We keep hearing from physiotherapists who send patients home after a stroke or a leg fracture with an ankle that won't lift or has gone stiff. Someone has to move that foot up and down for them, several times a day. I want a powered ankle trainer that does it: strap in the foot and lower leg, press start on a hand remote, and it works the ankle. It's for adults at home, indoors, sitting in a chair or lying in bed. It should lift the toes at least 25 degrees above square to the shin and lower them at least 35 below, with a full sweep in ten seconds or less. Reckon on 5 kg of foot and lower leg, an ankle that resists with 8 N m, and 200 N spread over the sole when the patient pushes. Feet go up to 110 mm wide. It mustn't tip over with the leg resting in it, and if the foot cramps or something gets caught it has to give up by itself.

It lives in a cupboard and gets carried about, so set upright it should stay within 370 mm long, 210 wide and 450 high, and under 5.5 kg. It runs from our 12 V, 5 A adapter with the 5.5 x 2.1 mm plug and should draw no more than 40 W. The remote is our 868 MHz one. I also want a switch on the machine itself that cuts the drive.

We'd sell about 2,000 a year at a middling price, so cost counts, but it can't feel flimsy. We're a sheet-metal shop. There's money for a few small plastic moulds but none for press tools, and assembly is by hand at a bench.

---

**What the ankle asks of the drive**

The hardest place is toes fully up, where a tight calf resists most. The ankle takes 8 N m. With the patient leaning back a little as well, 5 kg acts up to 100 mm ahead of the axis: 49 N × 0.1 = 4.9 N m. The foot tray adds about 1 N m, so the drive needs about 14 N m. Pushing is a holding load: 200 N at the middle of the sole, 86 mm ahead, is 17 N m.

**Where the push comes from**

| Choice | Taken | Weighed against it | Why it loses |
|---|---|---|---|
| Drive | Bought screw actuator behind the calf, pushing a lever at the heel | Gearmotor on the ankle axis | With a 150 mm stand and an 18 mm lock knob, 210 mm leaves 42 mm for motor and reducer, and the tray is twisted from one side |
| Drive's anchor | Calf frame | Stand | Leaning the calf back would then change the ankle's angle |
| Axis height | 126 mm above the stand's underside | High enough for 35° toes-down with the calf upright | The toe, 229 mm from the axis, drops 190 mm where 124 is free. 66 mm more makes the machine 467 mm high |

The actuator is a 12 V, 500 N unit with a 100 mm stroke, 12 mm/s, a self-locking screw that holds 750 N at standstill, a position potentiometer and two end switches. Its top pin is 239 mm from the ankle axis and the heel lever is 81.5 mm. The switches at 3 and 91 mm of stroke give 30° up and 41° down.

The lever arm varies from 48 mm at full toes-up to 81.5 mm. The board limits the motor to 2.9 A, about 420 N, which gives the ankle 420 × 0.048 = 20 N m on the shortest lever but would give 34 N m on the longest. The controller therefore lowers the limit by the potentiometer, to 245 N on the longest lever, so that no angle gets more than 20 N m.

The sole push needs 17.3 / 0.048 = 360 N from the locked screw, or (17.3 + 5.9) / 0.048 = 480 N with the weight of leg and tray on top. With all 200 N on the ball of the foot, 150 mm ahead, it is (30 + 5.9) / 0.048 = 750 N, which is why the screw's hold at standstill is asked for as well as its 500 N of thrust.

**Three folded frames on one axis**

The widths build outward from a 110 mm foot:

- tray 122 mm inside and 126 outside
- calf frame 138 inside and 142 outside
- stand 146 inside and 150 outside

Two short pivots leave the ankle free. Each is a stepped stainless sleeve, drawn against the stand's cheek by an M8 screw. The tray turns on its 25 mm journal, the calf frame on its 12 mm one, both in acetal bushes.

The 6 mm between calf plate and tray holds two nested disc springs per side. They press the calf bush's flange on the cheek with about 960 N. The flange rubs at a mean radius of 11.9 mm and the springs' inner edge at 6.1 mm. At a friction of 0.15, both sides give 2 × 0.15 × 960 × 0.018 = 5.2 N m. The empty frame needs 3.5 N m, so it stays where it is let go. The user's hand carries the leg's share.

**Leaning back without tipping**

Index plungers with 5 mm pins lock the calf frame at 0, 18 and 36° for sitting. They sit at 23 mm radius, so if one alone takes the sole push it carries 17.3 / 0.023 = 750 N, or 38 MPa in shear. A push on the ball of the foot makes that 30 / 0.023 = 1,300 N and 66 MPa. Bending governs: 3 mm out from its body, the pin sees about 320 MPa, which hardened stainless steel carries. The holes are radial slots, so the pins drop in wherever the pivot screws sit in their clearance holes. The near plunger parks out. The far one has no rest position, so the frame is free only while a hand holds that knob.

At 36°, 50 N on the cuff acts 46 mm behind the rear feet and tips with 2.3 N m. Machine and foot right it with an estimated 4.3 to 4.9 N m. A stand 20 mm shorter at the rear would leave 3.4 against 3.3. At 54°, the next step, the cuff would tip with 4.3 N m against 3.7, so there is no hole between 36° and lying at 96°, where the hood behind the calf rests on the bed on its own rubber feet.

With the calf upright the toe would meet the stand's floor 12° below level. A tilt sensor lets the controller stop the tray 3° below level, with 31 mm left under the toe.

**Holding the leg beside a moving tube**

A rolled cuff with foam carries the upper calf. Lower down, the actuator's tube comes within 14 mm of the leg support, so that support is a webbing sling, which yields to a finger. Four hook-and-loop straps close over calf, shin, instep and toes.

**Pieces for a sheet-metal shop**

At 2,000 a year laser and press brake need no dedicated tools. Only three small plastic pieces get moulds.

| Pieces | Material | Process and what it asks |
|---|---|---|
| Stand, foot tray | Steel DC01, 2 mm | Laser, brake, powder; plain U folds |
| Calf frame | Steel S235, 2 mm | Laser, 30 mm rear corners rolled, bush seats reamed, powder |
| Top plate | Steel S235, 2 mm | Laser, brake; reliefs beside each fold |
| Heel fork, clevis | Steel S235, 3 mm | Laser, folded to a U; eyes reamed in line after welding |
| Heel panel; cross rib and board carrier | S235, 3 mm; DC01, 2 mm | Laser, welded |
| Lock bosses | Steel S235 | Turned, welded in, then tapped |
| Calf cuff, band strips | Aluminium 5052-H32, 1.5 mm | Laser; cuff rolled |
| Sleeves, fork pins | Stainless 303 | Turned |
| Pivot and tray bushes | Acetal | Moulded, parted under the flange |
| Board cover | ABS V0 | Moulded with draft |
| Control board | FR4, 1.6 mm | Printed circuit, parts soldered on |
| Pads, liners | EVA foam | Steel-rule die |
| Band, straps | Webbing | Steel-rule die |

The actuator hangs on 8 mm pins. At 750 N, spread over the 22 mm rod between fork cheeks 35.8 mm apart at their centres, a pin sees about 4.7 N m and 94 MPa.

Bought: actuator, disc springs, plungers, rocker, jack, aerial, connectors, rubber feet, screws and rivets.

**From the jack to the motor**

The live core runs from the 5.5 x 2.1 jack through the lit rocker to the board, so the rocker cuts the drive. The motor's two cores and the potentiometer's three leave one latched plug, pass a clip under the top plate and reach the actuator in a slack bow, because it swings about 8° on its top pin. The aerial stands on top, outside the steel hood.

Beside the current limit the board has a timer that works apart from the program. After 0.3 s at the limit it takes over the motor, runs it back for 0.5 s, which turns the tray 4 to 7°, and then shuts it off until the rocker has been switched off and on. The timer doesn't know where the floor is, so the run back is short: from 3° below level with the calf upright it lowers the tray 5° and leaves 13 mm under the toe, where 1 s would put the toe on the floor.

**Last in, first out**

1. Build the drive: top plate with clevis, rib and carrier, then aerial, actuator, board and cover.
2. Rivet cuff and band into the calf frame and stick in the linings.
3. Nest the tray in the calf frame and push in the sleeves from inside.
4. Slide this boot between the stand's cheeks; fit pivot screws and plungers.
5. Lower the drive into the hood, fit six M4 screws, the supply plug and the rod's pin, then thread the calf and shin straps.

Service reverses step 5: those screws, plug and pin free actuator and board together.

**Against the brief**

| Target | Verdict |
|---|---|
| 25° up | Met: 30° |
| 35° down | Met lying (41°) and at 36° back (39°). **Missed** upright (3°) and at 18° back (21°) |
| Sweep within 10 s | Met: 88 mm / 12 mm/s = 7.3 s |
| Use several times a day | Not shown: the actuator's duty cycle and life have to be settled with its maker |
| 5 kg and 8 N m | Met: 20 N m against 14 at the shortest lever |
| 200 N over the sole | Met by the screw: 480 N with leg and tray, on an actuator that holds 750 N. Not shown for the welded parts, whose strength has to be worked out |
| Feet 110 mm wide | Met, just: 122 mm between walls, 111 between the pivots' heads at the ankle |
| No tipping | To be tested: 4.3 N m against 2.3 at worst |
| Gives up when caught | To be tested: 0.1 s at the current limit backs off and sounds a buzzer; if the program fails, the timer backs off after 0.3 s |
| 370 x 210 x 450 mm | Met: 341 with the toe furthest out, 186 over the knobs (191 with one parked out), 401 |
| Under 5.5 kg | Met by estimate: 4.8 kg |
| Carried about, not flimsy | Open: a handle must be added, as the model has none, and the frames' give under load must be calculated |
| 12 V, 40 W | Met: 12 × (2.9 + 0.1) = 36 W for motor and board, which leaves 4 W for the rocker's lamp |
| Remote; switch on the machine | Provided; radio range to be tested |
| Middling price | Not costed; parts and labour must be priced before release |

Weak spots, and what must change:

- If the program fails, a caught foot can feel 20 to 34 N m, depending on the angle, for the 0.3 s before the timer backs off. The toe's floor clearance relies on the program too; the 2.9 A limit, the timer and the end switches don't. The board needs circuits apart from the program that lower the limit by the potentiometer and stop the tray above the floor; it has neither yet.
- The heel pad is 33 mm behind the axis, which puts an adult's ankle some 25 mm ahead of it. Over the full sweep the leg shifts about 29 mm against pads and straps. Following the leg is a need that the machine misses. Cuff, sling and leg straps must slide along the shin with it; how, and at what cost, has to be worked out.
- Pins and lock are worked out for a push on the ball of the foot. Heel fork, heel panel, clevis, top plate and their welds are not, so proof that they carry its 750 N is still missing and has to be worked out. An actuator that holds 750 N may also cost more.
- Sitting, 35° down needs the calf 36° back. Is that enough for the buyer, or may the machine be 467 + 31 = 498 mm high, which keeps the 31 mm under the toe? Lying, leg and hood would then be 66 + 31 = 97 mm higher over the bed, so a loose support of that height must go under the hood's feet.

Open points:

- The model that follows has no sliding leg supports, no handle, neither of the board's two circuits, no strengthening of the welded parts for 750 N and no higher stand.
- The leg supports, the handle, the welded parts' strength, the frames' give, the board's two circuits, the actuator's duty and life and the costing hold up its release, and so does the buyer's answer, since it sets the stand's height.

design.py (build123d, millimetres) builds the pieces and their assembly, and ends with product, the parts list, where each made piece names the folder of its shop programs. Its other words: bodies: what moves as one, the first standing still; joins: how the copies of a body hold; joints: a tree, each at 0 in the pose drawn; after: joints that move first; holds_by: the pair that keeps a setting, or hand, or load; stops: copies that meet at the end of a range; loops: pins that close a linkage; cables: drawn only; order: each copy with the way it comes from, and how far; show: about six seconds of the product at work; carries: the load of its use; yearly: how many are made in a year; spec: the ratings, loads, sizes and flows of such a product; drives: what moves each axis; tools: tool points with their payload. Part 1 of 2:

FILE: design.py
"""Powered ankle trainer: a foot tray and a reclining calf frame on one axis, worked by a screw actuator behind the calf."""
import math

from build123d import *


# Outlines are lists of corners, (x, z) or (x, z, radius), measured from the ankle axis. Widths of the stand, calf frame and tray are half widths.
SHEET, THICK_SHEET, THIN_SHEET = 2, 3, 1.5  # the first two are folded at an inside radius of their own thickness
FOOT_D, FOOT_H = 20, 2
AXIS_H = 126  # ankle axis above the stand's underside
TOES_UP = 4

# Stand
STAND_W = 75
STAND_FRONT, STAND_REAR, CHEEK_R = -203, 112, 22.3  # the rear carries a leg with the calf 36 degrees back
CHEEK = [(STAND_FRONT, -AXIS_H - 1), (STAND_FRONT, -113, 12), (-189, -93, 18), (-87, -80.5, 180), (-33, -6, 40), (-29.5, 13.5, 3), (-17, 13.5),
         (21.5, 0.4), (30, -3.5, 1.5), (30, -24, 60), (49.5, -76.5, 15), (STAND_REAR, -93, 13), (STAND_REAR, -AXIS_H - 1)]
CHEEK_WINDOWS = [
    [(-67, -80.5, 2), (-49.5, -110, 2), (-17, -103.5, 150), (9.5, -106, 2), (22.5, -81, 2), (3, -33.5, 1), (-6, -34, 8), (-12.5, -26.5, 1), (-35, -55.5, 150)],
    [(23.5, -117, 5), (57, -117, 4), (57, -100, 5), (35.5, -93, 4)],
    [(-184, -117, 2), (-157, -117, 2.5), (-164.5, -105.5, 2), (-184, -109.5, 2)]]
GILL_X, GILL_Z, GILL_PITCH, GILL_W, GILL_ANGLE, GILL_LENGTHS = -134, -114.4, 28.3, 5.2, 120, (13, 21.5, 33.5)
FLOOR_OPENING = (108, 60, 28)  # length, width, corner radius
FEET = [(x, y) for x in (STAND_FRONT + 18, STAND_REAR - 11) for y in (-55, 55)]

# Pivots and posture lock
PIVOT_M, PIVOT_HOLE, PIVOT_D, PIVOT_PLAY, PIVOT_WASHER_T = 8, 8.4, 12, 0.03, 1.6
TRAY_PIVOT_D, BUSH_GRIP, BUSH_FLANGE_T, BUSH_LEAD_IN = 25, 0.18, 2, 0.8
BUSH_BORE, BUSH_SEAT, BUSH_FLANGE_D, BUSH_L = 12.3, 15, 34, 1.95  # its flange is the tilt brake's lining
TRAY_BUSH_BORE, TRAY_BUSH_SEAT, TRAY_BUSH_FLANGE_D, TRAY_BUSH_L = 25.4, 28, 33, 4
# Two nested DIN 2093 C25 disc springs press each lining on its cheek with 960 N: 5.2 N m at a friction of 0.15, against 3.5 N m of the frame's own weight
DISC_D, DISC_BORE, DISC_T, DISC_FREE, DISC_FITTED, DISCS = 25, 12.2, 0.7, 1.6, 1.2, 2
TRAY_GAP, TRAY_FLOAT = 6, 0.5  # between calf plate and tray; between tray bush and sleeve head
CALF_W = STAND_W - SHEET - BUSH_FLANGE_T
CALF_IN = CALF_W - SHEET
TRAY_W = CALF_IN - TRAY_GAP
TRAY_IN = TRAY_W - SHEET
SLEEVE_STEP = BUSH_FLANGE_T + SHEET + DISC_FITTED + (DISCS - 1) * DISC_T
SLEEVE_L = STAND_W - SHEET - TRAY_IN + BUSH_FLANGE_T + TRAY_FLOAT
SLEEVE_FLANGE_D, SLEEVE_FLANGE_T, SLEEVE_FLATS = 30, 3, 27
LOCK_R, LOCK_ANGLE, LOCK_M, LOCK_PITCH, LOCK_PIN, LOCK_TRAVEL, LOCK_THREAD = 23, -97, 8, 0.75, 5, 5, 5
LOCK_BOSS_D, LOCK_BOSS_H, LOCK_BOSS_HOLE = 14, LOCK_THREAD - SHEET, 11  # under the knob
KNOB_D, KNOB_H = 21, 15
# Sitting, the frame leans back no further than the stand carries a leg. Lying, the hood rests on the bed on feet of its own
POSTURE_HOLE, POSTURE_STEP, POSTURES, LYING = 5.2, 18, 3, 96
POSTURE_SLOT = 6.4  # the holes are radial slots, so that the pins drop in wherever the pivot screws sit in the cheeks
HOOD_FOOT_H, HOOD_FOOT_Y, FOOT_TAPER = 5, 12, 1.6
TILT_RANGE = [-15.8, LYING]

# Calf frame
CALF_R, WRAP_X, WRAP_R, WRAP_TOP, WRAP_LOW = 31.5, 98, 30, 258, 183.5
CALF = [(-20, 10), (-24.2, 20), (-46.5, 184, 200), (-46.5, 265, 28), (14, 271.5, 30), (36.5, WRAP_TOP, 5), (WRAP_X + 1, WRAP_TOP),
        (WRAP_X + 1, WRAP_LOW), (83, WRAP_LOW, 30), (67.5, 180, 30), (44, 152.5, 40), (24.2, 20), (20, 10)]
WINDOW_W, WINDOW_TOP, WINDOW_TIP = 18, 149.5, 29.5
CALF_WINDOW = [(-WINDOW_W, WINDOW_TOP, 4), (0, WINDOW_TIP, 4.2), (WINDOW_W, WINDOW_TOP, 4)]
INDEX_Z, INDEX_L, INDEX_W = 24.5, 11, 6  # the slot that marks the tilt over the cheek's round top; the liner shows through it
ROCKER_AT, ROCKER_HOLE = (43, 228), 20  # the 20 mm cut-out of a round rocker switch
JACK_AT, JACK_HOLE = (43, 204), 8.2  # the M8 neck of a 5.5 x 2.1 barrel jack
SIDE_SCREW_AT, M4_CLEAR, M3_CLEAR = (31.5, 249.5), 4.5, 3.4
REAR_SCREWS = [(y, z) for y in (-31, 31) for z in (229.5, 247.5)]
CUFF_RIVETS = [(-29, 188), (-29, 247)]
CUFF_FRONT, CUFF_REAR, CUFF_R, CUFF_LOW, CUFF_TOP = -35.5, 42, 60, 178, 257
BAND_AT, BAND_LEAN, BAND_RIVET_PITCH, BAND_H, BAND_FRONT = (10, 67.8), 8.8, 44, 55, -6
# The band is a webbing sling, so nothing rigid faces the actuator's tube, which stays 13 from it with the toes right up
BAND_CORNER, BAND_BACK, BAND_BOW = (11.5, -CALF_IN, 5), 28, 15  # from its rivets
RIVET_D, RIVET_HEAD_D, RIVET_HEAD_H, RIVET_PLAY = 3.2, 6.7, 1.3, 0.1

# Foot tray, in its own level position
SOLE_Z, TOE_X, HEEL_X, HEEL_TOP, EAR_R = -82, -213.5, 40, -28, 20
TRAY = [(TOE_X, SOLE_Z - 1), (TOE_X, -63, 10), (-26, -30, 15), (-EAR_R, EAR_R, EAR_R - 1), (EAR_R, EAR_R, EAR_R - 1), (27, -33, 8), (HEEL_X + 1, -46, 4), (HEEL_X + 1, SOLE_Z - 1)]
LEVER, LEVER_ANGLE = 81.5, -30
FORK_PIN_AT = (LEVER * math.cos(math.radians(LEVER_ANGLE)), LEVER * math.sin(math.radians(LEVER_ANGLE)))
FORK_IN, FORK_R, FORK_TOP, FORK_HEEL = 16.4, 9, -51, 60
FORK_W = FORK_IN + THICK_SHEET
EYE_D, PIN_D, PIN_HEAD_D, PIN_HEAD_H, PIN_GROOVE_D, PIN_GROOVE_W, PIN_TIP = 8, 7.95, 11, 2, 6, 0.75, 2.5
PIN_GRIP, PIN_RECESS_D = 2 * FORK_W + 0.8, 4
SPACER_L = 5

# Straps and pads
STRAP_W, STRAP_T, STRAP_GAP, SLOT_L, SLOT_W = 40, 1.5, 0.1, 44, 4
CALF_SLOT, SHIN_SLOT = ((-38.6, 218.5), 90), ((-26.2, 86), 98)  # middle and direction
TOE_SLOT, HEEL_SLOT = ((-103.5, -51.5), 10), ((-5.5, -51.5), 0)
CALF_BOW, SHIN_BOW, TOE_BOW = 23, 27, 33  # how far each strap stands off its slots
STRAP_RUN, STRAP_SEAM, STRAP_PILE = 7, 15, 0.4  # straight past the bar; overlap that is sewn; hooks and loops between two layers
CALF_LAP = 85  # the calf strap's far end is lapped by hook and loop too, and lets out 70
HEEL_STRAP_LEAN, HEEL_STRAP_RISE, HEEL_STRAP_R, HEEL_STRAP_LOW = 7, 38, 18, -88
CALF_TAIL, CALF_TAIL_SLANT = [(9, -24), (0, -40, 12)], 14  # the free end stands off, and is cut on the slant
PAD_T, CUFF_PAD_T, SOLE_PAD_T, PAD_RIVET_HOLE = 3, 5, 4, 7
BAND_PAD_W = 50
CUFF_PAD = [(-45.5, 164, 1), (-49.5, 196), (-36.5, 196, 1), (-36.5, 241, 1), (-49.5, 241), (-42, CUFF_TOP, 3), (CUFF_REAR + 1, CUFF_TOP), (CUFF_REAR + 1, 164)]
LINER_FRONT = [(11.5, 101, 1), (WINDOW_W + 1, WINDOW_TOP + 0.5, 4), (-WINDOW_W - 1, WINDOW_TOP + 0.5, 4), (-3, 38, 2), (6, 38, 3), (6, 17, 3), (-12, 17, 3), (-24, 41, 3),
               (-30, 41, 2), (-33, 63), (-21, 64.5, 1), (-27.3, 108.5, 1), (-39, 107), (-45.5, 161, 2)]
LINER_END = [(39, 161, 2), (30, 101, 2)]
LINER_FLAP = [(45, 161, 2), (36.5, 104, 2), (64, 83, 1), (52.5, 78, 10), (44, 76, 2), (34, 93, 10), (28, 101, 2)]
SOLE_PAD_FRONT = -206

# Top plate, clevis and control board
TOP_PIN_AT = (72, 228)
TOP_PLAY, TOP_FRONT, TOP_TAB_X, TOP_TAB_LOW = 0.3, 10, (22, 47), 241
RIB_X, CLINCH_HOLE, STUD_D = 43, 5.4, 4
TOP_UNDER = WRAP_TOP - SHEET
TOP_FLANGE_W, CLEVIS_LOW, CLEVIS_FRONT, CLEVIS_REAR = 38, 222, 55, WRAP_X - 2 * SHEET
CORE_D, CORE_BEND = 1.7, 5.5  # cores of 0.5 mm2
CLIP_AT, CLIP_REACH, CLIP_T, CLIP_WASHER_T, LANE_X = (50, -4), 11.5, 1.2, 0.8, 48
CARRIER_Y, CARRIER_LOW, CARRIER_X, STANDOFF_D, STANDOFF_L = -27, 201, (51, 91), 4.2, 10
BOARD_AT, BOARD_W, BOARD_H, BOARD_T, BOARD_R, BOARD_HOLE = (72, 228), 38, 50, 1.6, 2, 3.2
BOARD_HOLES = [(-15, 21), (14, 3.7), (-5.9, -21)]
# Side-entry JST VH headers stand at the board's lower edge and face the hood's open bottom
SOCKETS = {"Supply": (-14, 2), "Motor": (8.1, 5)}  # middle, pins
VH_PITCH, VH_END, VH_PIN, VH_PIN_Z, VH_PIN_TIP, VH_TAIL, SOCKET_HOLE = 3.96, 1.95, 1.14, 4.8, 13.4, 3.4, 1.7
VH_BACK, VH_FACE, VH_H, VH_LOCK_H, VH_LOCK_TIP = 2.5, 5.7, 6.8, 8.5, 11.9  # from the row of holes, and above the board
PLUG_END, PLUG_H, LATCH_W, LATCH_T = 19, 10.5, 4, 1
SOCKET_Y = VH_FACE - BOARD_H / 2
AERIAL_AT, AERIAL_D, AERIAL_H, AERIAL_M, AERIAL_STUD, AERIAL_HOLE = (68, 32), 46, 15, 10, 8, 10.5  # it stands outside the steel hood
COAX_AT, COAX_H, COAX_NOTCH, COAX_NOTCH_Y = (-7.8, 21), 1.9, 4, 11  # U.FL socket
BUZZER_AT, SOUND_HOLE, SOUND_HOLES, SOUND_R = (-12.7, 2), 2.5, 5, 3.3
COVER_WALL, COVER_ROOM, COVER_SKIRT, COVER_POST_D = 1.5, 10, 2.5, 6

# Actuator, bought as a unit, measured from its top pin with the rod drawn in
CLOSED, END_SWITCHES = 209, (3, 91)  # its maker sets the switches: 41 degrees toes down and 30 degrees toes up
CASE_W, CASE_NEAR, CASE_CORNER, CASE_TOP, CASE_SEAM, CASE_LOW = 21, -24, 4, -12, -15, -42
TANG_R, TANG_W, GLAND_Y, GLAND_D, GLAND_H = 9, 22, 50, 12, 12
MOTOR_Y, MOTOR_D, MOTOR_L, BELL_L, MOTOR_CAP_L = 37.5, 40, 69.5, 5, 14
TUBE_D, TUBE_FLAT_Y, TUBE_FLAT_W, TUBE_LOW, TUBE_SCREW_Z, CAP_H = 30.5, -21.5, 10.3, -191.5, (-52, -185.5), 8
ROD_D, ROD_PLAY, ROD_TOP, ROD_TIP = 22, 0.2, -73, 9

ROOT_R = 0.6  # the inside corners of moulded pieces

UP, DOWN = (Align.CENTER, Align.CENTER, Align.MIN), (Align.CENTER, Align.CENTER, Align.MAX)
FLIP = Rot(180, 0, 0)


def bend_at(before, corner, after):
    """Unit vectors into and out of a corner, and the angle that it turns through (left is positive)."""
    a, b = (Vector(corner[:2]) - Vector(before[:2])).normalized(), (Vector(after[:2]) - Vector(corner[:2])).normalized()
    return a, b, math.atan2(a.cross(b).Z, a.dot(b))


def outline(corners):
    """A face from corners, each sharp or with its own radius."""
    stops = []
    for before, corner, after in zip(corners[-1:] + corners[:-1], corners, corners[1:] + corners[:1]):
        point, r = Vector(corner[:2]), sum(corner[2:])
        a, b, turn = bend_at(before, corner, after)
        reach = r * math.tan(abs(turn) / 2)
        stops.append((point - a * reach, a, point + b * reach))
    with BuildSketch(mode=Mode.PRIVATE) as sketch:
        with BuildLine():
            for (start, way, end), following in zip(stops, stops[1:] + stops[:1]):
                if start != end:
                    TangentArc(start, end, tangent=way)
                if end != following[0]:
                    Line(end, following[0])
        make_face()
    return sketch.sketch


def beside(path, gap):
    """The path that runs parallel to another, gap to its left."""
    corners = []
    for k, corner in enumerate(path):
        before = path[k - 1] if k else [2 * p - q for p, q in zip(corner[:2], path[1])]
        after = path[k + 1] if k + 1 < len(path) else [2 * p - q for p, q in zip(corner[:2], path[-2])]
        a, b, turn = bend_at(before, corner, after)
        point = Vector(corner[:2]) + Vector(0, 0, 1).cross(a + b).normalized() * (gap / math.cos(turn / 2))
        corners.append((point.X, point.Y, *(r - math.copysign(1, turn) * gap for r in corner[2:])))
    return corners


def strip(path, t):
    """Section of a folded sheet: path is its outer face, and the metal lies to the left of it."""
    return outline(path + beside(path, t)[::-1])


def mirrored(half):
    """A path on the near side, carried on through its mirror image on the far side."""
    return half + [(x, -y, *r) for x, y, *r in half[::-1]]


def polar(r, angle):
    return r * math.cos(math.radians(angle)), r * math.sin(math.radians(angle))


def eye_tangent(point, centre, r, side):
    """Where a line from point touches the round end of a lug."""
    dx, dy = point[0] - centre[0], point[1] - centre[1]
    x, y = polar(r, math.degrees(math.atan2(dy, dx) + side * math.acos(r / math.hypot(dx, dy))))
    return centre[0] + x, centre[1] + y


def band_rivets():
    return [(BAND_AT[0] + x, BAND_AT[1] + z) for x, z in (polar(s * BAND_RIVET_PITCH / 2, 90 - BAND_LEAN) for s in (-1, 1))]


# ---------------------------------------------------------------- folded frame

def make_stand():
    middle = (STAND_FRONT + STAND_REAR) / 2
    with BuildPart() as stand:
        with BuildSketch(Plane.YZ.offset(middle)):
            add(strip([(-STAND_W, 30), (-STAND_W, -AXIS_H, 2 * SHEET), (STAND_W, -AXIS_H, 2 * SHEET), (STAND_W, 30)], SHEET))
        extrude(amount=STAND_REAR - middle + 1, both=True)
        with BuildSketch(Plane.XZ):
            add(outline(CHEEK))
            Circle(CHEEK_R)
            for window in CHEEK_WINDOWS:
                add(outline(window), mode=Mode.SUBTRACT)
            for k, length in enumerate(GILL_LENGTHS):
                with Locations(Location((GILL_X + k * GILL_PITCH, GILL_Z), GILL_ANGLE) * Pos(length / 2, 0)):
                    SlotCenterToCenter(length, GILL_W, mode=Mode.SUBTRACT)
            Circle(PIVOT_HOLE / 2, mode=Mode.SUBTRACT)
            with Locations(polar(LOCK_R, LOCK_ANGLE)):
                Circle(LOCK_BOSS_HOLE / 2, mode=Mode.SUBTRACT)
        extrude(amount=STAND_W + 1, both=True, mode=Mode.INTERSECT)
        with BuildSketch(Plane.XY.offset(-AXIS_H)):
            with Locations((middle, 0)):
                RectangleRounded(*FLOOR_OPENING)
        extrude(amount=SHEET, mode=Mode.SUBTRACT)
    return stand.part


def make_calf_frame():
    with BuildPart() as frame:
        with BuildSketch(Plane.XY.offset(-40)):
            add(strip(mirrored([(-50, -CALF_W), (WRAP_X, -CALF_W, WRAP_R)]), SHEET))
        extrude(amount=320)
        with BuildSketch(Plane.XZ):
            add(outline(CALF))
            Circle(CALF_R)
            add(outline(CALF_WINDOW), mode=Mode.SUBTRACT)
            Circle(BUSH_SEAT / 2, mode=Mode.SUBTRACT)
            with PolarLocations(LOCK_R, POSTURES, LOCK_ANGLE, POSTURES * POSTURE_STEP):
                SlotOverall(POSTURE_SLOT, POSTURE_HOLE, mode=Mode.SUBTRACT)
            for at, angle in (CALF_SLOT, SHIN_SLOT):
                with Locations(at):
                    SlotOverall(SLOT_L, SLOT_W, rotation=angle, mode=Mode.SUBTRACT)
            with Locations((0, INDEX_Z)):
                SlotOverall(INDEX_L, INDEX_W, rotation=90, mode=Mode.SUBTRACT)
            for places, d in ((CUFF_RIVETS + band_rivets(), RIVET_D + RIVET_PLAY), ([SIDE_SCREW_AT], M4_CLEAR)):
                with Locations(*places):
                    Circle(d / 2, mode=Mode.SUBTRACT)
        extrude(amount=CALF_W + 1, both=True, mode=Mode.INTERSECT)
        with BuildSketch(Plane.XZ.offset(CALF_IN)):  # switch and jack, on the near side only
            for at, d in ((ROCKER_AT, ROCKER_HOLE), (JACK_AT, JACK_HOLE)):
                with Locations(at):
                    Circle(d / 2)
        extrude(amount=SHEET, mode=Mode.SUBTRACT)
        with BuildSketch(Plane.XZ.offset(-CALF_W)):  # lying, the hood's feet bear the load, and the catch alone keeps the posture
            with Locations(polar(LOCK_R, LOCK_ANGLE + LYING)):
                SlotOverall(POSTURE_SLOT, POSTURE_HOLE, rotation=LOCK_ANGLE + LYING)
        extrude(amount=SHEET, mode=Mode.SUBTRACT)
        with BuildSketch(Plane.YZ.offset(WRAP_X)):
            with Locations(*REAR_SCREWS):
                Circle(M4_CLEAR / 2)
        extrude(amount=-SHEET, mode=Mode.SUBTRACT)
    return frame.part


def make_foot_tray():
    with BuildPart() as tray:
        with BuildSketch(Plane.YZ):
            add(strip([(-TRAY_W, 30), (-TRAY_W, SOLE_Z, 2 * SHEET), (TRAY_W, SOLE_Z, 2 * SHEET), (TRAY_W, 30)], SHEET))
        extrude(amount=1 - TOE_X, both=True)
        with BuildSketch(Plane.XZ):
            add(outline(TRAY))
            Circle(TRAY_BUSH_SEAT / 2, mode=Mode.SUBTRACT)
            for at, angle in (TOE_SLOT, HEEL_SLOT):
                with Locations(at):
                    SlotOverall(SLOT_L + 1, SLOT_W, rotation=angle, mode=Mode.SUBTRACT)
        extrude(amount=TRAY_W + 1, both=True, mode=Mode.INTERSECT)
    return tray.part


def make_heel_panel():
    w, low = TRAY_IN - 0.1, SOLE_Z + SHEET
    with BuildPart() as panel:
        with BuildSketch(Plane.YZ.offset(HEEL_X)):
            add(outline([(-w, low, SHEET), (w, low, SHEET), (w, HEEL_TOP, 3), (-w, HEEL_TOP, 3)]))
        extrude(amount=-THICK_SHEET)
    return panel.part


def make_heel_fork():
    root, low = HEEL_X + 2 * THICK_SHEET + 0.5, SOLE_Z + SHEET
    with BuildPart() as fork:
        with BuildSketch(Plane.XY.offset(low - 1)):
            add(strip(mirrored([(90, -FORK_W), (HEEL_X, -FORK_W, 2 * THICK_SHEET)])[::-1], THICK_SHEET))
        extrude(amount=60)
        with BuildSketch(Plane.XZ):
            add(outline([(HEEL_X - 1, low), (FORK_HEEL + 1, low, 3), eye_tangent((FORK_HEEL + 1, low), FORK_PIN_AT, FORK_R, 1), FORK_PIN_AT,
                         eye_tangent((root, FORK_TOP), FORK_PIN_AT, FORK_R, -1), (root, FORK_TOP), (HEEL_X - 1, FORK_TOP)]))
            with Locations(FORK_PIN_AT):
                Circle(FORK_R)
                Circle(EYE_D / 2, mode=Mode.SUBTRACT)
        extrude(amount=FORK_W + 1, both=True, mode=Mode.INTERSECT)
    return fork.part


def make_top_plate():
    rear, side, (front, back) = WRAP_X - SHEET, CALF_IN - TOP_PLAY, TOP_TAB_X
    root, heel, relief = CALF_IN - 2 * SHEET - 2, rear - 2 * SHEET - 2, TOP_FLANGE_W + 2
    with BuildPart() as plate:
        with BuildSketch(Plane.XY.offset(TOP_UNDER)):
            add(outline(mirrored([(TOP_FRONT, -side, 1), (front - 2, -side, 0.8), (front - 2, -root), (back + 2, -root), (back + 2, -side, 0.8),
                                  (rear - TOP_PLAY, -side, WRAP_R - SHEET - TOP_PLAY), (rear - TOP_PLAY, -relief, 0.8), (heel, -relief)])))
            add(outline(mirrored([(-50, -CALF_IN - TOP_PLAY), (CUFF_REAR + TOP_PLAY, -CALF_IN - TOP_PLAY, CUFF_R + TOP_PLAY)])), mode=Mode.SUBTRACT)
            with Locations((CLIP_AT[0] + CLIP_REACH, CLIP_AT[1])):
                Circle(STUD_D / 2, mode=Mode.SUBTRACT)  # for the cable clip's stud
            with Locations(AERIAL_AT):
                Circle(AERIAL_HOLE / 2, mode=Mode.SUBTRACT)
        extrude(amount=SHEET)
        with BuildSketch(Plane.YZ.offset(front)):
            add(strip([(CALF_IN, TOP_TAB_LOW), (CALF_IN, WRAP_TOP, 2 * SHEET), (root, WRAP_TOP)], SHEET))
            mirror(about=Plane.YZ)
        extrude(amount=back - front)
        fillet(plate.edges().filter_by(Axis.Y).group_by(Axis.Z)[0], 2)
        with BuildSketch(Plane.XZ):
            add(strip([(rear, CLEVIS_LOW), (rear, WRAP_TOP, 2 * SHEET), (heel, WRAP_TOP)], SHEET))
        extrude(amount=TOP_FLANGE_W, both=True)
        fillet(plate.edges().filter_by(Axis.X).group_by(Axis.Z)[0], 3)
        with BuildSketch(Plane.XZ):
            with Locations(SIDE_SCREW_AT):
                Circle(CLINCH_HOLE / 2)
        extrude(amount=CALF_IN, both=True, mode=Mode.SUBTRACT)
        with BuildSketch(Plane.YZ.offset(rear)):
            with Locations(*REAR_SCREWS):
                Circle(CLINCH_HOLE / 2)
        extrude(amount=-SHEET, mode=Mode.SUBTRACT)
    return plate.part


def make_cross_rib():
    """Carries the front half of the actuator's thrust across to the side screws."""
    w = CALF_IN - SHEET - 0.2
    with BuildPart() as rib:
        with BuildSketch(Plane.YZ.offset(RIB_X)):
            add(outline([(-w, TOP_TAB_LOW, 1), (w, TOP_TAB_LOW, 1), (w, TOP_UNDER, SHEET), (-w, TOP_UNDER, SHEET)]))
        extrude(amount=SHEET)
    return rib.part


def make_clevis():
    rear, cope = CLEVIS_REAR, 2 * THICK_SHEET + 1
    top, low = (CLEVIS_FRONT, TOP_UNDER), (rear - cope, CLEVIS_LOW)
    with BuildPart() as clevis:
        with BuildSketch(Plane.XY.offset(CLEVIS_LOW - 10)):
            add(strip(mirrored([(55, -FORK_W), (rear, -FORK_W, 2 * THICK_SHEET)]), THICK_SHEET))
        extrude(amount=50)
        with BuildSketch(Plane.XZ):
            add(outline([(rear + 1, CLEVIS_LOW), (rear + 1, TOP_UNDER - SHEET), (rear - cope, TOP_UNDER - SHEET), (rear - cope - SHEET, TOP_UNDER), top,
                         eye_tangent(top, TOP_PIN_AT, FORK_R, 1), TOP_PIN_AT, eye_tangent(low, TOP_PIN_AT, FORK_R, -1), low]))
            with Locations(TOP_PIN_AT):
                Circle(FORK_R)
                Circle(EYE_D / 2, mode=Mode.SUBTRACT)
        extrude(amount=FORK_W + 1, both=True, mode=Mode.INTERSECT)
    return clevis.part


def make_board_carrier():
    front, rear = CARRIER_X
    with BuildPart() as carrier:
        with BuildSketch(Plane.XZ.offset(-CARRIER_Y)):
            add(outline([(front, CARRIER_LOW, 3), (rear, CARRIER_LOW, 3), (rear, TOP_UNDER), (front, TOP_UNDER)]))
            with Locations(BOARD_AT):
                with Locations(*BOARD_HOLES):
                    Circle(STANDOFF_D / 2, mode=Mode.SUBTRACT)
            with Locations(TOP_PIN_AT):
                Circle(PIN_HEAD_D / 2 + 1.5, mode=Mode.SUBTRACT)  # the top pin goes in through here
        extrude(amount=SHEET)
    return carrier.part


def cuff_path():
    return mirrored([(-55, -CALF_IN), (CUFF_REAR, -CALF_IN, CUFF_R)])


def make_calf_cuff():
    with BuildPart() as cuff:
        with BuildSketch(Plane.XY.offset(CUFF_LOW - 1)):
            add(strip(cuff_path(), THIN_SHEET))
        extrude(amount=CUFF_TOP - CUFF_LOW + 2)
        with BuildSketch(Plane.XZ):
            add(outline([(CUFF_FRONT, CUFF_LOW, 3), (CUFF_REAR + 1, CUFF_LOW), (CUFF_REAR + 1, CUFF_TOP), (CUFF_FRONT, CUFF_TOP, 3)]))
            with Locations(*CUFF_RIVETS):
                Circle((RIVET_D + RIVET_PLAY) / 2, mode=Mode.SUBTRACT)
        extrude(amount=CALF_W, both=True, mode=Mode.INTERSECT)
    return cuff.part


def make_band_strip():
    """Riveted over each end of the band, which it clamps on the calf plate."""
    with BuildPart() as clamp:
        with BuildSketch():
            RectangleRounded(-2 * BAND_FRONT, BAND_H, 3)
            with GridLocations(0, BAND_RIVET_PITCH, 1, 2):
                Circle((RIVET_D + RIVET_PLAY) / 2, mode=Mode.SUBTRACT)
        extrude(amount=THIN_SHEET / 2, both=True)
    return clamp.part


# ---------------------------------------------------------------- pads and straps

def make_calf_band():
    with BuildPart() as band:
        with BuildSketch():
            add(strip(mirrored([(BAND_FRONT, -CALF_IN), BAND_CORNER, (BAND_BOW, -BAND_BACK, 60)]), STRAP_T))
        extrude(amount=BAND_H / 2, both=True)
        fillet(band.edges().filter_by(Axis.Y).group_by(Axis.X)[0], 3)
        with BuildSketch(Plane.XZ):
            with GridLocations(0, BAND_RIVET_PITCH, 1, 2):
                Circle((RIVET_D + RIVET_PLAY) / 2)
        extrude(amount=CALF_IN, both=True, mode=Mode.SUBTRACT)
    return band.part


def make_band_pad():
    end = BAND_BOW - (BAND_BOW - BAND_CORNER[0]) * (BAND_PAD_W - BAND_BACK) / (CALF_IN - BAND_BACK)
    with BuildPart() as pad:
        with BuildSketch():
            add(strip(beside(mirrored([(end, -BAND_PAD_W), (BAND_BOW, -BAND_BACK, 60)]), STRAP_T), PAD_T))
        extrude(amount=BAND_H / 2, both=True)
    return pad.part


def cuff_layer(under, t, holes=()):
    """A layer of foam in the cuff, on so much that lies under it."""
    with BuildPart() as pad:
        with BuildSketch(Plane.XY.offset(CUFF_LOW - 20)):
            add(strip(beside(cuff_path(), THIN_SHEET + under), t))
        extrude(amount=CUFF_TOP - CUFF_LOW + 25)
        with BuildSketch(Plane.XZ):
            add(outline(CUFF_PAD))
            for at in holes:
                with Locations(at):
                    Circle(PAD_RIVET_HOLE / 2, mode=Mode.SUBTRACT)
        extrude(amount=CALF_W, both=True, mode=Mode.INTERSECT)
    return pad.part


def make_cuff_pad():
    """The rivets' tails lie sunk in its holes."""
    return cuff_layer(0, CUFF_PAD_T, CUFF_RIVETS)


def make_cuff_lining():
    """Stuck over the pad once the rivets are set."""
    return cuff_layer(CUFF_PAD_T, PAD_T)


def liner(corners):
    with BuildPart() as pad:
        with BuildSketch(Plane.XZ):
            add(outline(corners))
        extrude(amount=PAD_T / 2, both=True)
    return pad.part


def make_near_liner():
    return liner(LINER_FRONT + LINER_FLAP)


def make_far_liner():
    return liner(LINER_FRONT + LINER_END)


def make_sole_pad():
    rear, w = HEEL_X - THICK_SHEET - SOLE_PAD_T, TRAY_IN - SHEET
    with BuildPart() as pad:
        with BuildSketch(Plane.XY.offset(SOLE_Z + SHEET)):
            add(outline(mirrored([(SOLE_PAD_FRONT, -w, 2), (rear, -w, 2)])))
        extrude(amount=SOLE_PAD_T)
    return pad.part


def make_heel_pad():
    w, low = TRAY_IN - SHEET, SOLE_Z + SHEET + 3
    with BuildPart() as pad:
        with BuildSketch(Plane.YZ.offset(HEEL_X - THICK_SHEET)):
            add(outline([(-w, low, 2), (w, low, 2), (w, HEEL_TOP, 3), (-w, HEEL_TOP, 3)]))
        extrude(amount=-SOLE_PAD_T)
    return pad.part


def strap(wall, bow, tail, lap=STRAP_SEAM):
    """A hook-and-loop strap between two slots, bowed toward +x. Each end folds round its bar and lies back on the strap: by lap at the far side, and as the tail that closes it at the near side."""
    outer, inner, over, r = wall - SHEET / 2 + STRAP_T, wall - SHEET / 2 - STRAP_T, bow + STRAP_PILE, bow - STRAP_RUN
    half = [(over, -outer, r), (STRAP_T, -outer, STRAP_T), (STRAP_T, -inner, STRAP_T), (bow, -inner, r - 1)]
    path = [*[(over + x, y, *radius) for x, y, *radius in tail], *mirrored(half), (over, outer - r - lap)]
    with BuildPart() as webbing:
        with BuildSketch():
            add(strip(path, STRAP_T))
        extrude(amount=STRAP_W / 2, both=True)
    return webbing.part


def make_calf_strap():
    (x, y), (root_x, root_y, _) = CALF_TAIL
    tip = Plane((CALF_BOW + STRAP_PILE + x, y, -STRAP_W / 2), x_dir=(root_x - x, root_y - y, 0), z_dir=(root_y - y, x - root_x, 0))
    with BuildPart() as webbing:
        add(strap(CALF_W, CALF_BOW, CALF_TAIL, CALF_LAP))
        with BuildSketch(tip):
            Polygon((-1, 0), (0, 0), (CALF_TAIL_SLANT, STRAP_W), (-1, STRAP_W), align=None)
        extrude(amount=-STRAP_T, mode=Mode.SUBTRACT)
    return webbing.part


def make_shin_strap():
    return strap(CALF_W, SHIN_BOW, [(0, 10)])


def make_toe_strap():
    return strap(TRAY_W, TOE_BOW, [(0, 12)])


def make_heel_strap():
    """It passes under the tray and in through both slots."""
    (x, slot), _ = HEEL_SLOT
    side, knee, leg, layer = TRAY_W + STRAP_GAP + STRAP_T, slot + 0.5, TRAY_IN - 5, STRAP_T + STRAP_PILE
    top, tip, r = knee + HEEL_STRAP_RISE, knee + 8, HEEL_STRAP_R
    under = mirrored([(knee, -leg, STRAP_T), (knee, -side, 2 * STRAP_T), (HEEL_STRAP_LOW, -side, 5)])
    path = [(leg - layer, tip), (leg - layer, top, r), (-leg, top, r), *[(y, z, radius) for z, y, radius in under],
            (leg, top + layer, r + layer), (-leg - layer, top + layer, r + layer), (-leg - layer, tip)]
    with BuildPart() as webbing:
        with BuildSketch(Plane.YZ):
            add(strip(path, STRAP_T))
        extrude(amount=STRAP_W, both=True)
        with BuildSketch(Plane.XZ):
            with Locations((x, slot)):
                Rectangle(STRAP_W, 120, rotation=HEEL_STRAP_LEAN)
        extrude(amount=STAND_W, both=True, mode=Mode.INTERSECT)
    return webbing.part


# ---------------------------------------------------------------- pivots

def turned(profile):
    """A round piece from its half section, as (radius, z) corners."""
    with BuildPart(mode=Mode.PRIVATE) as piece:
        with BuildSketch(Plane.XZ):
            add(outline(profile))
        revolve(axis=Axis.Z)
    return piece.part


def make_pivot_sleeve():
    """Its screw draws its end tight on the cheek, so that the step gives the disc springs their set height. The tray turns freely on the large journal."""
    r, big, flange, low = (PIVOT_D - PIVOT_PLAY) / 2, (TRAY_PIVOT_D - PIVOT_PLAY) / 2, SLEEVE_FLANGE_D / 2, -SLEEVE_L - SLEEVE_FLANGE_T
    with BuildPart() as sleeve:
        add(turned([(PIVOT_M / 2, 0), (r - 0.5, 0), (r, -0.5), (r, -SLEEVE_STEP), (big - 0.8, -SLEEVE_STEP), (big, -SLEEVE_STEP - 0.8), (big, -SLEEVE_L), (flange, -SLEEVE_L),
                    (flange, low + 0.6), (flange - 0.6, low), (PIVOT_M / 2, low)]))
        Box(SLEEVE_FLANGE_D + 1, SLEEVE_FLATS, 3 * SLEEVE_L, mode=Mode.INTERSECT)  # flats for a 27 mm spanner
    return sleeve.part


def bush(bore, seat_d, flange_d, length):
    """The chamfer on its flange leads the calf frame in between the cheeks."""
    r, seat, rim = bore / 2, (seat_d + BUSH_GRIP) / 2, flange_d / 2
    return turned([(r, BUSH_FLANGE_T), (rim - BUSH_LEAD_IN, BUSH_FLANGE_T), (rim, BUSH_FLANGE_T - BUSH_LEAD_IN), (rim, 0), (seat, 0), (seat, 0.4 - length), (seat - 0.3, -length), (r, -length)])


def make_pivot_bush():
    return bush(BUSH_BORE, BUSH_SEAT, BUSH_FLANGE_D, BUSH_L)


def make_tray_bush():
    return bush(TRAY_BUSH_BORE, TRAY_BUSH_SEAT, TRAY_BUSH_FLANGE_D, TRAY_BUSH_L)


def make_lock_boss():
    r, spigot, bore = LOCK_BOSS_D / 2, LOCK_BOSS_HOLE / 2 - 0.1, LOCK_M / 2  # tapped for the lock plunger
    return turned([(bore, LOCK_BOSS_H), (r, LOCK_BOSS_H), (r, 0), (spigot, 0), (spigot, 0.4 - SHEET), (spigot - 0.4, -SHEET), (bore, -SHEET)])


def make_fork_pin():
    r, groove, end = PIN_D / 2, -PIN_GRIP - PIN_GROOVE_W, -PIN_GRIP - PIN_GROOVE_W - PIN_TIP
    return turned([(0, PIN_HEAD_H - PIN_RECESS_D / 2), (PIN_RECESS_D / 2, PIN_HEAD_H), (PIN_HEAD_D / 2 - 0.5, PIN_HEAD_H), (PIN_HEAD_D / 2, PIN_HEAD_H - 0.5), (PIN_HEAD_D / 2, 0), (r, 0),
                   (r, -PIN_GRIP), (PIN_GROOVE_D / 2, -PIN_GRIP), (PIN_GROOVE_D / 2, groove), (r, groove), (r, end + 0.6), (r - 0.6, end), (0, end)])  # groove for a DIN 6799 clip


# ---------------------------------------------------------------- actuator

def case_plan(inset=0.0):
    w = CASE_W - inset
    return outline([(-w, CASE_NEAR + inset, CASE_CORNER - inset), (w, CASE_NEAR + inset, CASE_CORNER - inset), (w, MOTOR_Y + w, w), (-w, MOTOR_Y + w, w)])


def make_gear_case():
    with BuildPart() as case:
        with BuildSketch(Plane.XY.offset(CASE_TOP)):
            add(case_plan())
        extrude(amount=CASE_LOW - CASE_TOP)
        fillet(case.edges().group_by(Axis.Z)[-1], 1.5)
        with BuildSketch(Plane.XY.offset(CASE_SEAM)):  # joint of case and cover
            add(case_plan())
            add(case_plan(0.5), mode=Mode.SUBTRACT)
        extrude(amount=-0.8, mode=Mode.SUBTRACT)
        with BuildSketch(Plane.XZ):
            Circle(TANG_R)
            Rectangle(2 * TANG_R, -CASE_TOP, align=(Align.CENTER, Align.MAX))
            Circle(EYE_D / 2, mode=Mode.SUBTRACT)
        extrude(amount=TANG_W / 2, both=True)
        with Locations(*[Pos(s * (CASE_W - CASE_CORNER), CASE_NEAR + CASE_CORNER, CASE_LOW) * FLIP for s in (-1, 1)]):
            add(pan_screw(3, 6))
    return case.part


def tube_plan():
    r = TUBE_D / 2
    with BuildSketch(mode=Mode.PRIVATE) as plan:
        Circle(r)
        x, y = eye_tangent((TUBE_FLAT_W, TUBE_FLAT_Y), (0, 0), r, 1)
        add(outline([(-x, y), (-TUBE_FLAT_W, TUBE_FLAT_Y, 1.5), (TUBE_FLAT_W, TUBE_FLAT_Y, 1.5), (x, y)]))
        Circle((ROD_D + ROD_PLAY) / 2, mode=Mode.SUBTRACT)
    return plan.sketch


def make_outer_tube():
    with BuildPart() as tube:
        with BuildSketch(Plane.XY.offset(TUBE_LOW)):
            add(tube_plan())
        extrude(amount=CASE_LOW - TUBE_LOW)
        with Locations(*[Location((0, TUBE_FLAT_Y, z), (90, 0, 0)) for z in TUBE_SCREW_Z]):
            add(pan_screw(3.5, 6))
    return tube.part


def make_end_cap():
    with BuildPart() as cap:
        with BuildSketch(Plane.XY.offset(TUBE_LOW)):
            add(tube_plan())
        extrude(amount=-CAP_H)
        fillet(cap.faces().sort_by(Axis.Z)[0].outer_wire().edges(), 0.8)
    return cap.part


def make_rod():
    r, low = ROD_D / 2, -CLOSED - ROD_TIP
    with BuildPart() as rod:
        add(turned([(0, ROD_TOP), (r, ROD_TOP), (r, low + 0.8), (r - 0.8, low), (0, low)]))
        with Locations((0, 0, -CLOSED)):
            Cylinder(EYE_D / 2, 2 * ROD_D, rotation=(90, 0, 0), mode=Mode.SUBTRACT)
    return rod.part


def make_motor():
    return turned([(0, 0), (MOTOR_D / 2, 0, 1), (MOTOR_D / 2, -MOTOR_L), (0, -MOTOR_L)])


def make_motor_bell():
    return turned([(0, 0), (MOTOR_D / 2, 0), (MOTOR_D / 2, -BELL_L, 0.5), (0, -BELL_L)])


def make_motor_cap():
    return turned([(0, 0), (MOTOR_D / 2 - 0.5, 0), (MOTOR_D / 2 - 0.5, -MOTOR_CAP_L, 2), (0, -MOTOR_CAP_L)])


def make_gland():
    r = GLAND_D / 2
    return turned([(3.25, 0), (r, 0), (r, 3), (r - 1.5, GLAND_H, 0.6), (3.25, GLAND_H)])


# ---------------------------------------------------------------- control board

def pin_row(name):
    pins = SOCKETS[name][1]
    return [VH_PITCH * (k - (pins - 1) / 2) for k in range(pins)]


def socket_width(name):
    return 2 * (pin_row(name)[-1] + VH_END)


def socket_pins(name):
    return [(SOCKETS[name][0] + x, SOCKET_Y) for x in pin_row(name)]


def make_control_board():
    with BuildPart() as board:
        with BuildSketch():
            RectangleRounded(BOARD_W, BOARD_H, BOARD_R)
            with Locations(*BOARD_HOLES):
                Circle(BOARD_HOLE / 2, mode=Mode.SUBTRACT)
            with Locations(*socket_pins("Supply"), *socket_pins("Motor")):
                Circle(SOCKET_HOLE / 2, mode=Mode.SUBTRACT)
        extrude(amount=BOARD_T)
    return board.part


def drafted(r, low, top, angle, wide):
    """A cone for a boss or a core pin; r is its radius at the wide end, "low" or "top"."""
    less = r - (top - low) * math.tan(math.radians(angle))
    return turned([(0, low), (r if wide == "low" else less, low), (r if wide == "top" else less, top), (0, top)])


def at_level(edges, z):
    return [edge for edge in edges if all(abs((edge @ f).Z - z) < 1e-3 for f in (0, 0.5, 1))]


def cover_notch(at, turn, width, height):
    """An opening in the cover's wall, from its rim to so high above the board."""
    with BuildPart(mode=Mode.PRIVATE) as notch:
        with BuildSketch(Plane.XY.offset(-COVER_SKIRT)):
            with Locations(at):
                Rectangle(3 * COVER_WALL, width, rotation=turn)
        extrude(amount=COVER_SKIRT + height, taper=3)
        fillet(notch.edges().group_by(Axis.Z)[-1].filter_by(Axis.Y if turn else Axis.X), ROOT_R)
    return notch.part


def cover_notches():
    """The aerial's lead leaves at the front, and the plugs stand out at the bottom."""
    plugs = [cover_notch((x, -BOARD_H / 2 - 1), 90, socket_width(name) + 1.6, VH_LOCK_H + 0.4) for name, (x, _) in SOCKETS.items()]
    return [cover_notch((-BOARD_W / 2 - COVER_WALL, COAX_NOTCH_Y), 0, COAX_NOTCH, 2 * COAX_H), *plugs]


def cover_room():
    with BuildPart(mode=Mode.PRIVATE) as room:
        with BuildSketch(Plane.XY.offset(-COVER_SKIRT)):
            RectangleRounded(BOARD_W + 1.2, BOARD_H + 1.2, BOARD_R)
        extrude(amount=COVER_SKIRT + COVER_ROOM, taper=1)
        fillet(room.edges().group_by(Axis.Z)[-1], 0.7)
    return room.part


def make_board_cover():
    top = COVER_ROOM + COVER_WALL
    with BuildPart() as cover:
        with BuildSketch(Plane.XY.offset(-COVER_SKIRT)):
            RectangleRounded(BOARD_W + 1.2 + 2 * COVER_WALL, BOARD_H + 1.2 + 2 * COVER_WALL, BOARD_R + COVER_WALL)
        extrude(amount=COVER_SKIRT + top, taper=1)
        fillet(cover.edges().group_by(Axis.Z)[-1], 2)
        add(cover_room(), mode=Mode.SUBTRACT)
        add(cover_notches(), mode=Mode.SUBTRACT)
        with Locations(*BOARD_HOLES):
            add(drafted(COVER_POST_D / 2, 0, COVER_ROOM + 0.5, 0.6, "top"))
        fillet(at_level(cover.edges(Select.LAST), COVER_ROOM), ROOT_R)
        with Locations(*BOARD_HOLES):
            add(drafted(M3_CLEAR / 2 + 0.11, 0, top, 0.6, "low"), mode=Mode.SUBTRACT)
        with BuildSketch(Plane.XY.offset(COVER_ROOM - 1)):  # the buzzer sounds through these holes
            with Locations(BUZZER_AT):
                Circle(SOUND_HOLE / 2)
                with PolarLocations(SOUND_R, SOUND_HOLES):
                    Circle(SOUND_HOLE / 2)
        extrude(amount=COVER_WALL + 1, mode=Mode.SUBTRACT)
    return cover.part


# ---------------------------------------------------------------- bought parts

def ring(bore, d, h):
    return turned([(bore / 2, 0), (d / 2, 0), (d / 2, h), (bore / 2, h)])


def button_screw(m, length):
    d, h, key = {4: (7.6, 2.2, 2.5), 8: (14, 4.4, 5)}[m]
    with BuildPart() as screw:
        add(turned([(0, -length), (0.4 * m, -length), (m / 2, 0.1 * m - length), (m / 2, 0), (d / 2, 0), (d / 2, 0.15 * h), (0.4 * d, 0.8 * h, 0.25 * d), (0.22 * d, h), (0, h)]))
        with BuildSketch(Plane.XY.offset(h)):
            RegularPolygon(key / 2, 6, major_radius=False)
        extrude(amount=-0.6 * h, mode=Mode.SUBTRACT)
    return screw.part


def pan_screw(m, length):
    d, h = {3: (5.6, 2.4), 3.5: (6.6, 2.9)}[m]
    with BuildPart() as screw:
        add(turned([(0, -length), (0.38 * m, -length), (m / 2, 0.12 * m - length), (m / 2, 0), (d / 2, 0), (d / 2, h, 0.55 * h), (0, h)]))
        with BuildSketch(Plane.XY.offset(h)):
            Rectangle(0.52 * d, 0.13 * d)
            Rectangle(0.13 * d, 0.52 * d)
        extrude(amount=-0.6 * h, mode=Mode.SUBTRACT)
    return screw.part


def make_rivet(grip):
    d, head, crown = RIVET_D, RIVET_HEAD_D, RIVET_HEAD_H
    return turned([(0, -0.3 * d), (0.3 * d, -0.3 * d), (0.3 * d, crown), (0.4 * head, 0.8 * crown, 0.3 * head), (head / 2, 0.35 * crown), (head / 2, 0), (d / 2, 0), (d / 2, -grip),
                   (0.72 * d, -grip), (0.72 * d, -grip - 0.5 * d, 0.3 * d), (0.46 * d, -grip - d), (0.46 * d, -grip - 1.4 * d, 0.25 * d), (0, -grip - 1.4 * d)])


def make_disc_spring():
    return turned([(DISC_D / 2, 0), (DISC_D / 2, DISC_T), (DISC_BORE / 2, DISC_FREE), (DISC_BORE / 2, DISC_FREE - DISC_T)])


def make_clinch_nut():
    return turned([(2, -0.9), (CLINCH_HOLE / 2, -0.9), (CLINCH_HOLE / 2, 0), (3.95, 0), (3.95, 2), (2, 2)])


def make_stud():
    r = STUD_D / 2
    return turned([(0, 0), (r, 0), (r, 11.5), (r - 0.5, 12), (0, 12)])


def make_lock_nut():
    with BuildPart() as nut:
        with BuildSketch():
            RegularPolygon(3.5, 6, major_radius=False)
        extrude(amount=3.2)
        add(turned([(0, 3.2), (3.3, 3.2), (3.3, 5, 0.5), (0, 5)]))
        Cylinder(STUD_D / 2, 5, align=UP, mode=Mode.SUBTRACT)
    return nut.part


def make_e_clip():
    with BuildPart() as clip:
        add(ring(PIN_GROOVE_D, 12, 0.7))
        with BuildSketch():
            Polygon((0, 2.6), (0, -2.6), (2, -2.6), (7, -4), (7, 4), (2, 2.6), align=None)
        extrude(amount=0.7, mode=Mode.SUBTRACT)
    return clip.part

def make_lock_body():
    with BuildPart() as body:
        Cylinder(LOCK_M / 2, LOCK_THREAD, align=DOWN)
        with BuildSketch():
            RegularPolygon(5, 6, major_radius=False)
        extrude(amount=9)
        Cylinder(LOCK_PIN / 2 + 0.02, 30, mode=Mode.SUBTRACT)
    return body.part


def make_lock_pin():
    r, tip = LOCK_PIN / 2 - 0.02, -LOCK_THREAD - LOCK_TRAVEL
    return turned([(0, tip), (r - 0.5, tip), (r, tip + 0.5), (r, 10), (1.6, 10), (1.6, KNOB_H), (0, KNOB_H)])


def make_lock_knob():
    return turned([(6.1, 0.5), (7.2, 0.5), (7.2, 7.5, 2), (KNOB_D / 2, 10.5, 1), (KNOB_D / 2, KNOB_H, 1.5), (1.6, KNOB_H), (1.6, 10), (6.1, 10)])


def make_rocker_body():
    r, depth = ROCKER_HOLE / 2 - 0.15, 14
    with BuildPart() as body:
        Cylinder(11.5, 2, align=UP)
        fillet(body.edges().group_by(Axis.Z)[-1], 1)
        Cylinder(r, depth, align=DOWN)
        with BuildSketch(Plane.XZ):  # sprung wings that snap behind the panel
            Polygon((r - 1, -SHEET), (r - 1, 1 - depth), (r - 0.2, 1 - depth), (r + 0.7, -SHEET - 0.5), (r, -SHEET), align=None)
            mirror(about=Plane.YZ)
        extrude(amount=2.5, both=True)
        Sphere(8.5, mode=Mode.SUBTRACT)
        with Locations((0, 0, 0.5 - depth)):
            with GridLocations(0, 5.5, 1, 3):
                Box(4.8, 0.8, 8.5, align=DOWN)
    return body.part


def make_rocker():
    r = 8.3
    with BuildPart() as rocker:
        with Locations(Rot(10, 0, 0)):
            Sphere(r)
            with Locations((0, 0, -r / 2)):
                Box(2 * r, 2 * r, r, align=DOWN, mode=Mode.SUBTRACT)
            for side, align in ((1, Align.MIN), (-1, Align.MAX)):
                with Locations(Location((0, 0, 1.8), (side * 10, 0, 0))):
                    Box(3 * r, 3 * r, 2 * r, align=(Align.CENTER, align, Align.MIN), mode=Mode.SUBTRACT)
    return rocker.part


def make_jack():
    with BuildPart() as jack:
        add(turned([(0, -7), (3, -7), (3, -0.5), (3.5, -0.5), (3.5, 2), (5.5, 2, 0.6), (5.5, 0), (4, 0), (4, -8), (3.25, -8), (3.25, -9), (0, -9)]))
        with Locations((0, 0, -7)):
            Cylinder(1, 7, align=UP)
        with Locations((0, 0, -9)):
            with GridLocations(0, 4.4, 1, 2):
                Box(2.4, 0.5, 4, align=DOWN)
    return jack.part


def make_jack_insulator():
    return turned([(3, -0.5), (3.5, -0.5), (3.5, 1.9), (3, 1.9)])


def panel_nut(m, flats, h):
    with BuildPart() as nut:
        with BuildSketch():
            RegularPolygon(flats / 2, 6, major_radius=False)
            Circle(m / 2, mode=Mode.SUBTRACT)
        extrude(amount=h)
    return nut.part


def make_aerial():
    r, stud = AERIAL_D / 2, AERIAL_M / 2
    return turned([(0, -AERIAL_STUD), (stud - 0.6, -AERIAL_STUD), (stud, 0.6 - AERIAL_STUD), (stud, 0), (r, 0), (r - 2, AERIAL_H, 8), (0, AERIAL_H)])


def make_coax_socket():
    with BuildPart() as socket:
        Box(2.6, 2.6, 0.35, align=UP)
        Cylinder(1, 1.25, align=UP)
    return socket.part


def make_coax_plug():
    with BuildPart() as plug:
        with Locations((0, 0, 0.35)):
            Cylinder(1.4, 2.15, align=UP)
        with Locations((0, 0, COAX_H)):
            Box(3, 1.8, 1.2, align=(Align.MAX, Align.CENTER, Align.CENTER))
        Cylinder(0.98, 1.25, align=UP, mode=Mode.SUBTRACT)  # its sprung shell grips the socket
    return plug.part


def make_cable_clip():
    r = 3.5 + CLIP_T
    with BuildPart() as clip:
        with BuildSketch(Plane.XZ):
            with Locations((0, r)):
                Circle(r)
            Rectangle(CLIP_REACH + 5, 2 * CLIP_T, align=(Align.MIN, Align.MIN))
            with Locations((0, r)):
                Circle(r - CLIP_T, mode=Mode.SUBTRACT)
        extrude(amount=5, both=True)
        with Locations((CLIP_REACH, 0)):
            Cylinder(2.2, 10, mode=Mode.SUBTRACT)
    return clip.part


def socket_contacts(name, size):
    with BuildPart(mode=Mode.PRIVATE) as contacts:
        with Locations(*[(x, 0, VH_PIN_Z) for x in pin_row(name)]):
            Box(size, VH_PIN_TIP, size, align=(Align.CENTER, Align.MAX, Align.CENTER))
            with Locations((0, 0, size / 2)):
                Box(size, size, VH_PIN_Z + VH_TAIL, align=DOWN)
    return contacts.part


def make_socket(name):
    w, below = socket_width(name), (Align.CENTER, Align.MAX, Align.MIN)
    with BuildPart() as socket:
        with Locations((0, -VH_BACK)):
            Box(w, VH_FACE - VH_BACK, VH_H, align=below)
        with Locations((0, -VH_BACK, VH_H)):
            Box(w - 2, VH_LOCK_TIP - VH_BACK, VH_LOCK_H - VH_H, align=below)  # the wall that keys and latches the plug
        add(socket_contacts(name, VH_PIN))
    return socket.part


def make_plug(name):
    below, root = (Align.CENTER, Align.MAX, Align.MIN), VH_LOCK_TIP + 1.5
    with BuildPart() as plug:
        with Locations((0, -VH_FACE)):
            Box(socket_width(name), PLUG_END - VH_FACE, VH_H, align=below)
        with Locations((0, -root, VH_H)):  # its latch rocks on a post
            Box(LATCH_W, LATCH_T, PLUG_H - VH_H, align=below)
        with Locations((0, -root, PLUG_H)):
            Box(LATCH_W, 2 * (PLUG_END - root) - 1, LATCH_T, align=DOWN)
        add(socket_contacts(name, VH_PIN - 0.05), mode=Mode.SUBTRACT)  # the sprung contacts grip the pins
    return plug.part


def make_foot(h):
    return turned([(0, 0), (FOOT_D / 2, 0), (FOOT_D / 2, -0.2 * h), (FOOT_D / 2 - FOOT_TAPER, -h), (0, -h)])


# ---------------------------------------------------------------- places

AXIS_Z = AXIS_H + FOOT_H
ROD_PIN_AT = polar(LEVER, LEVER_ANGLE - TOES_UP)
EXTENDED = math.dist(TOP_PIN_AT, ROD_PIN_AT) - CLOSED
LEAN = math.degrees(math.atan2(TOP_PIN_AT[0] - ROD_PIN_AT[0], TOP_PIN_AT[1] - ROD_PIN_AT[1]))
FRAME = Pos(0, 0, AXIS_Z)
FOOT = FRAME * Rot(0, TOES_UP, 0)
CASE = FRAME * Pos(TOP_PIN_AT[0], 0, TOP_PIN_AT[1]) * Rot(0, LEAN, 0)
ROD = CASE * Pos(0, 0, -EXTENDED)
MOTOR = CASE * Pos(0, MOTOR_Y, CASE_LOW)
SIDES = (-1, 1)


def outward(side, y, at=(0, 0), frame=FRAME):
    """A place on the near (-1) or far (1) side, y from the middle, with its z pointing outward."""
    return frame * Pos(at[0], side * y, at[1]) * Rot(-90 * side, 0, 0)


def across(slot, frame):
    """A strap's place: z along its slots, x toward its bow."""
    (x, z), angle = slot
    return frame * Pos(x, 0, z) * Rot(0, 90 - angle, 0) * Rot(0, 180, 0)


BOARD = outward(-1, STANDOFF_L - CARRIER_Y, BOARD_AT)
LOCKS = [outward(s, STAND_W + LOCK_BOSS_H, polar(LOCK_R, LOCK_ANGLE)) for s in SIDES]
ROCKER = outward(-1, CALF_W, ROCKER_AT) * Rot(0, 0, -90)
JACK = outward(-1, CALF_W, JACK_AT)
BAND = FRAME * Pos(BAND_AT[0], 0, BAND_AT[1]) * Rot(0, BAND_LEAN, 0)
AERIAL = FRAME * Pos(*AERIAL_AT, WRAP_TOP)
COAX = BOARD * Pos(*COAX_AT, BOARD_T) * Rot(0, 0, 90)
PINS = [outward(-1, FORK_W, FORK_PIN_AT, FOOT), outward(-1, FORK_W, TOP_PIN_AT)]
CLIP = FRAME * Pos(*CLIP_AT, TOP_UNDER) * FLIP
PLUGS = {name: BOARD * Pos(x, SOCKET_Y, BOARD_T) for name, (x, _) in SOCKETS.items()}
# Lying, the rims of the hood's feet are level with the stand's feet
HOOD_FOOT_Z = ((WRAP_X + HOOD_FOOT_H) * math.sin(math.radians(LYING)) - AXIS_Z) / math.cos(math.radians(LYING)) - FOOT_D / 2 + FOOT_TAPER

if __name__ == "__main__":
    sleeve, fork_pin, e_clip, spacer = make_pivot_sleeve(), make_fork_pin(), make_e_clip(), ring(8.3, 14, SPACER_L)
    assembly = Compound(children=[
        FRAME * make_stand(),  # Stand-1
        *[place * Pos(0, 0, -LOCK_BOSS_H) * make_lock_boss() for place in LOCKS],  # Lock boss
        *[Pos(x, y, FOOT_H) * make_foot(FOOT_H) for x, y in FEET],  # Rubber foot
        *[outward(s, STAND_W - SHEET) * sleeve for s in SIDES],  # Pivot sleeve
        *[outward(s, STAND_W) * ring(PIVOT_HOLE, 16, PIVOT_WASHER_T) for s in SIDES],  # Pivot washer
        *[outward(s, STAND_W + PIVOT_WASHER_T) * button_screw(PIVOT_M, 16) for s in SIDES],  # Pivot screw
        LOCKS[0] * make_lock_body(),  # Lock body-1
        LOCKS[0] * make_lock_pin(),  # Lock pin-1
        LOCKS[0] * make_lock_knob(),  # Lock knob-1
        LOCKS[1] * make_lock_body(),  # Catch body-1
        LOCKS[1] * make_lock_pin(),  # Catch pin-1
        LOCKS[1] * make_lock_knob(),  # Catch knob-1
        FRAME * make_calf_frame(),  # Calf frame-1
        *[outward(s, CALF_W) * make_pivot_bush() for s in SIDES],  # Pivot bush
        *[outward(s, CALF_IN - k * DISC_T) * FLIP * make_disc_spring() for s in SIDES for k in range(DISCS)],  # Disc spring
        *[FRAME * Pos(WRAP_X, s * HOOD_FOOT_Y, HOOD_FOOT_Z) * Rot(0, -90, 0) * make_foot(HOOD_FOOT_H) for s in SIDES],  # Hood foot
        FRAME * make_calf_cuff(),  # Calf cuff-1
        *[outward(s, CALF_W, at) * make_rivet(SHEET + THIN_SHEET) for s in SIDES for at in CUFF_RIVETS],  # Cuff rivet
        BAND * make_calf_band(),  # Calf band-1
        BAND * make_band_pad(),  # Band pad-1
        *[BAND * Pos(0, s * (CALF_IN - STRAP_T - THIN_SHEET / 2)) * Rot(90, 0, 0) * make_band_strip() for s in SIDES],  # Band strip
        *[outward(s, CALF_W, at) * make_rivet(SHEET + STRAP_T + THIN_SHEET) for s in SIDES for at in band_rivets()],  # Band rivet
        FRAME * make_cuff_pad(),  # Cuff pad-1
        FRAME * make_cuff_lining(),  # Cuff lining-1
        FRAME * Pos(0, PAD_T / 2 - CALF_IN) * make_near_liner(),  # Near liner-1
        FRAME * Pos(0, CALF_IN - PAD_T / 2) * make_far_liner(),  # Far liner-1
        across(CALF_SLOT, FRAME) * make_calf_strap(),  # Calf strap-1
        across(SHIN_SLOT, FRAME) * make_shin_strap(),  # Shin strap-1
        ROCKER * make_rocker_body(),  # Power switch-1
        ROCKER * make_rocker(),  # Power rocker-1
        JACK * make_jack(),  # Power jack-1
        JACK * make_jack_insulator(),  # Jack insulator-1
        JACK * Pos(0, 0, -SHEET) * FLIP * panel_nut(8, 10, 2),  # Jack nut-1
        FRAME * make_top_plate(),  # Top plate-1
        FRAME * make_cross_rib(),  # Cross rib-1
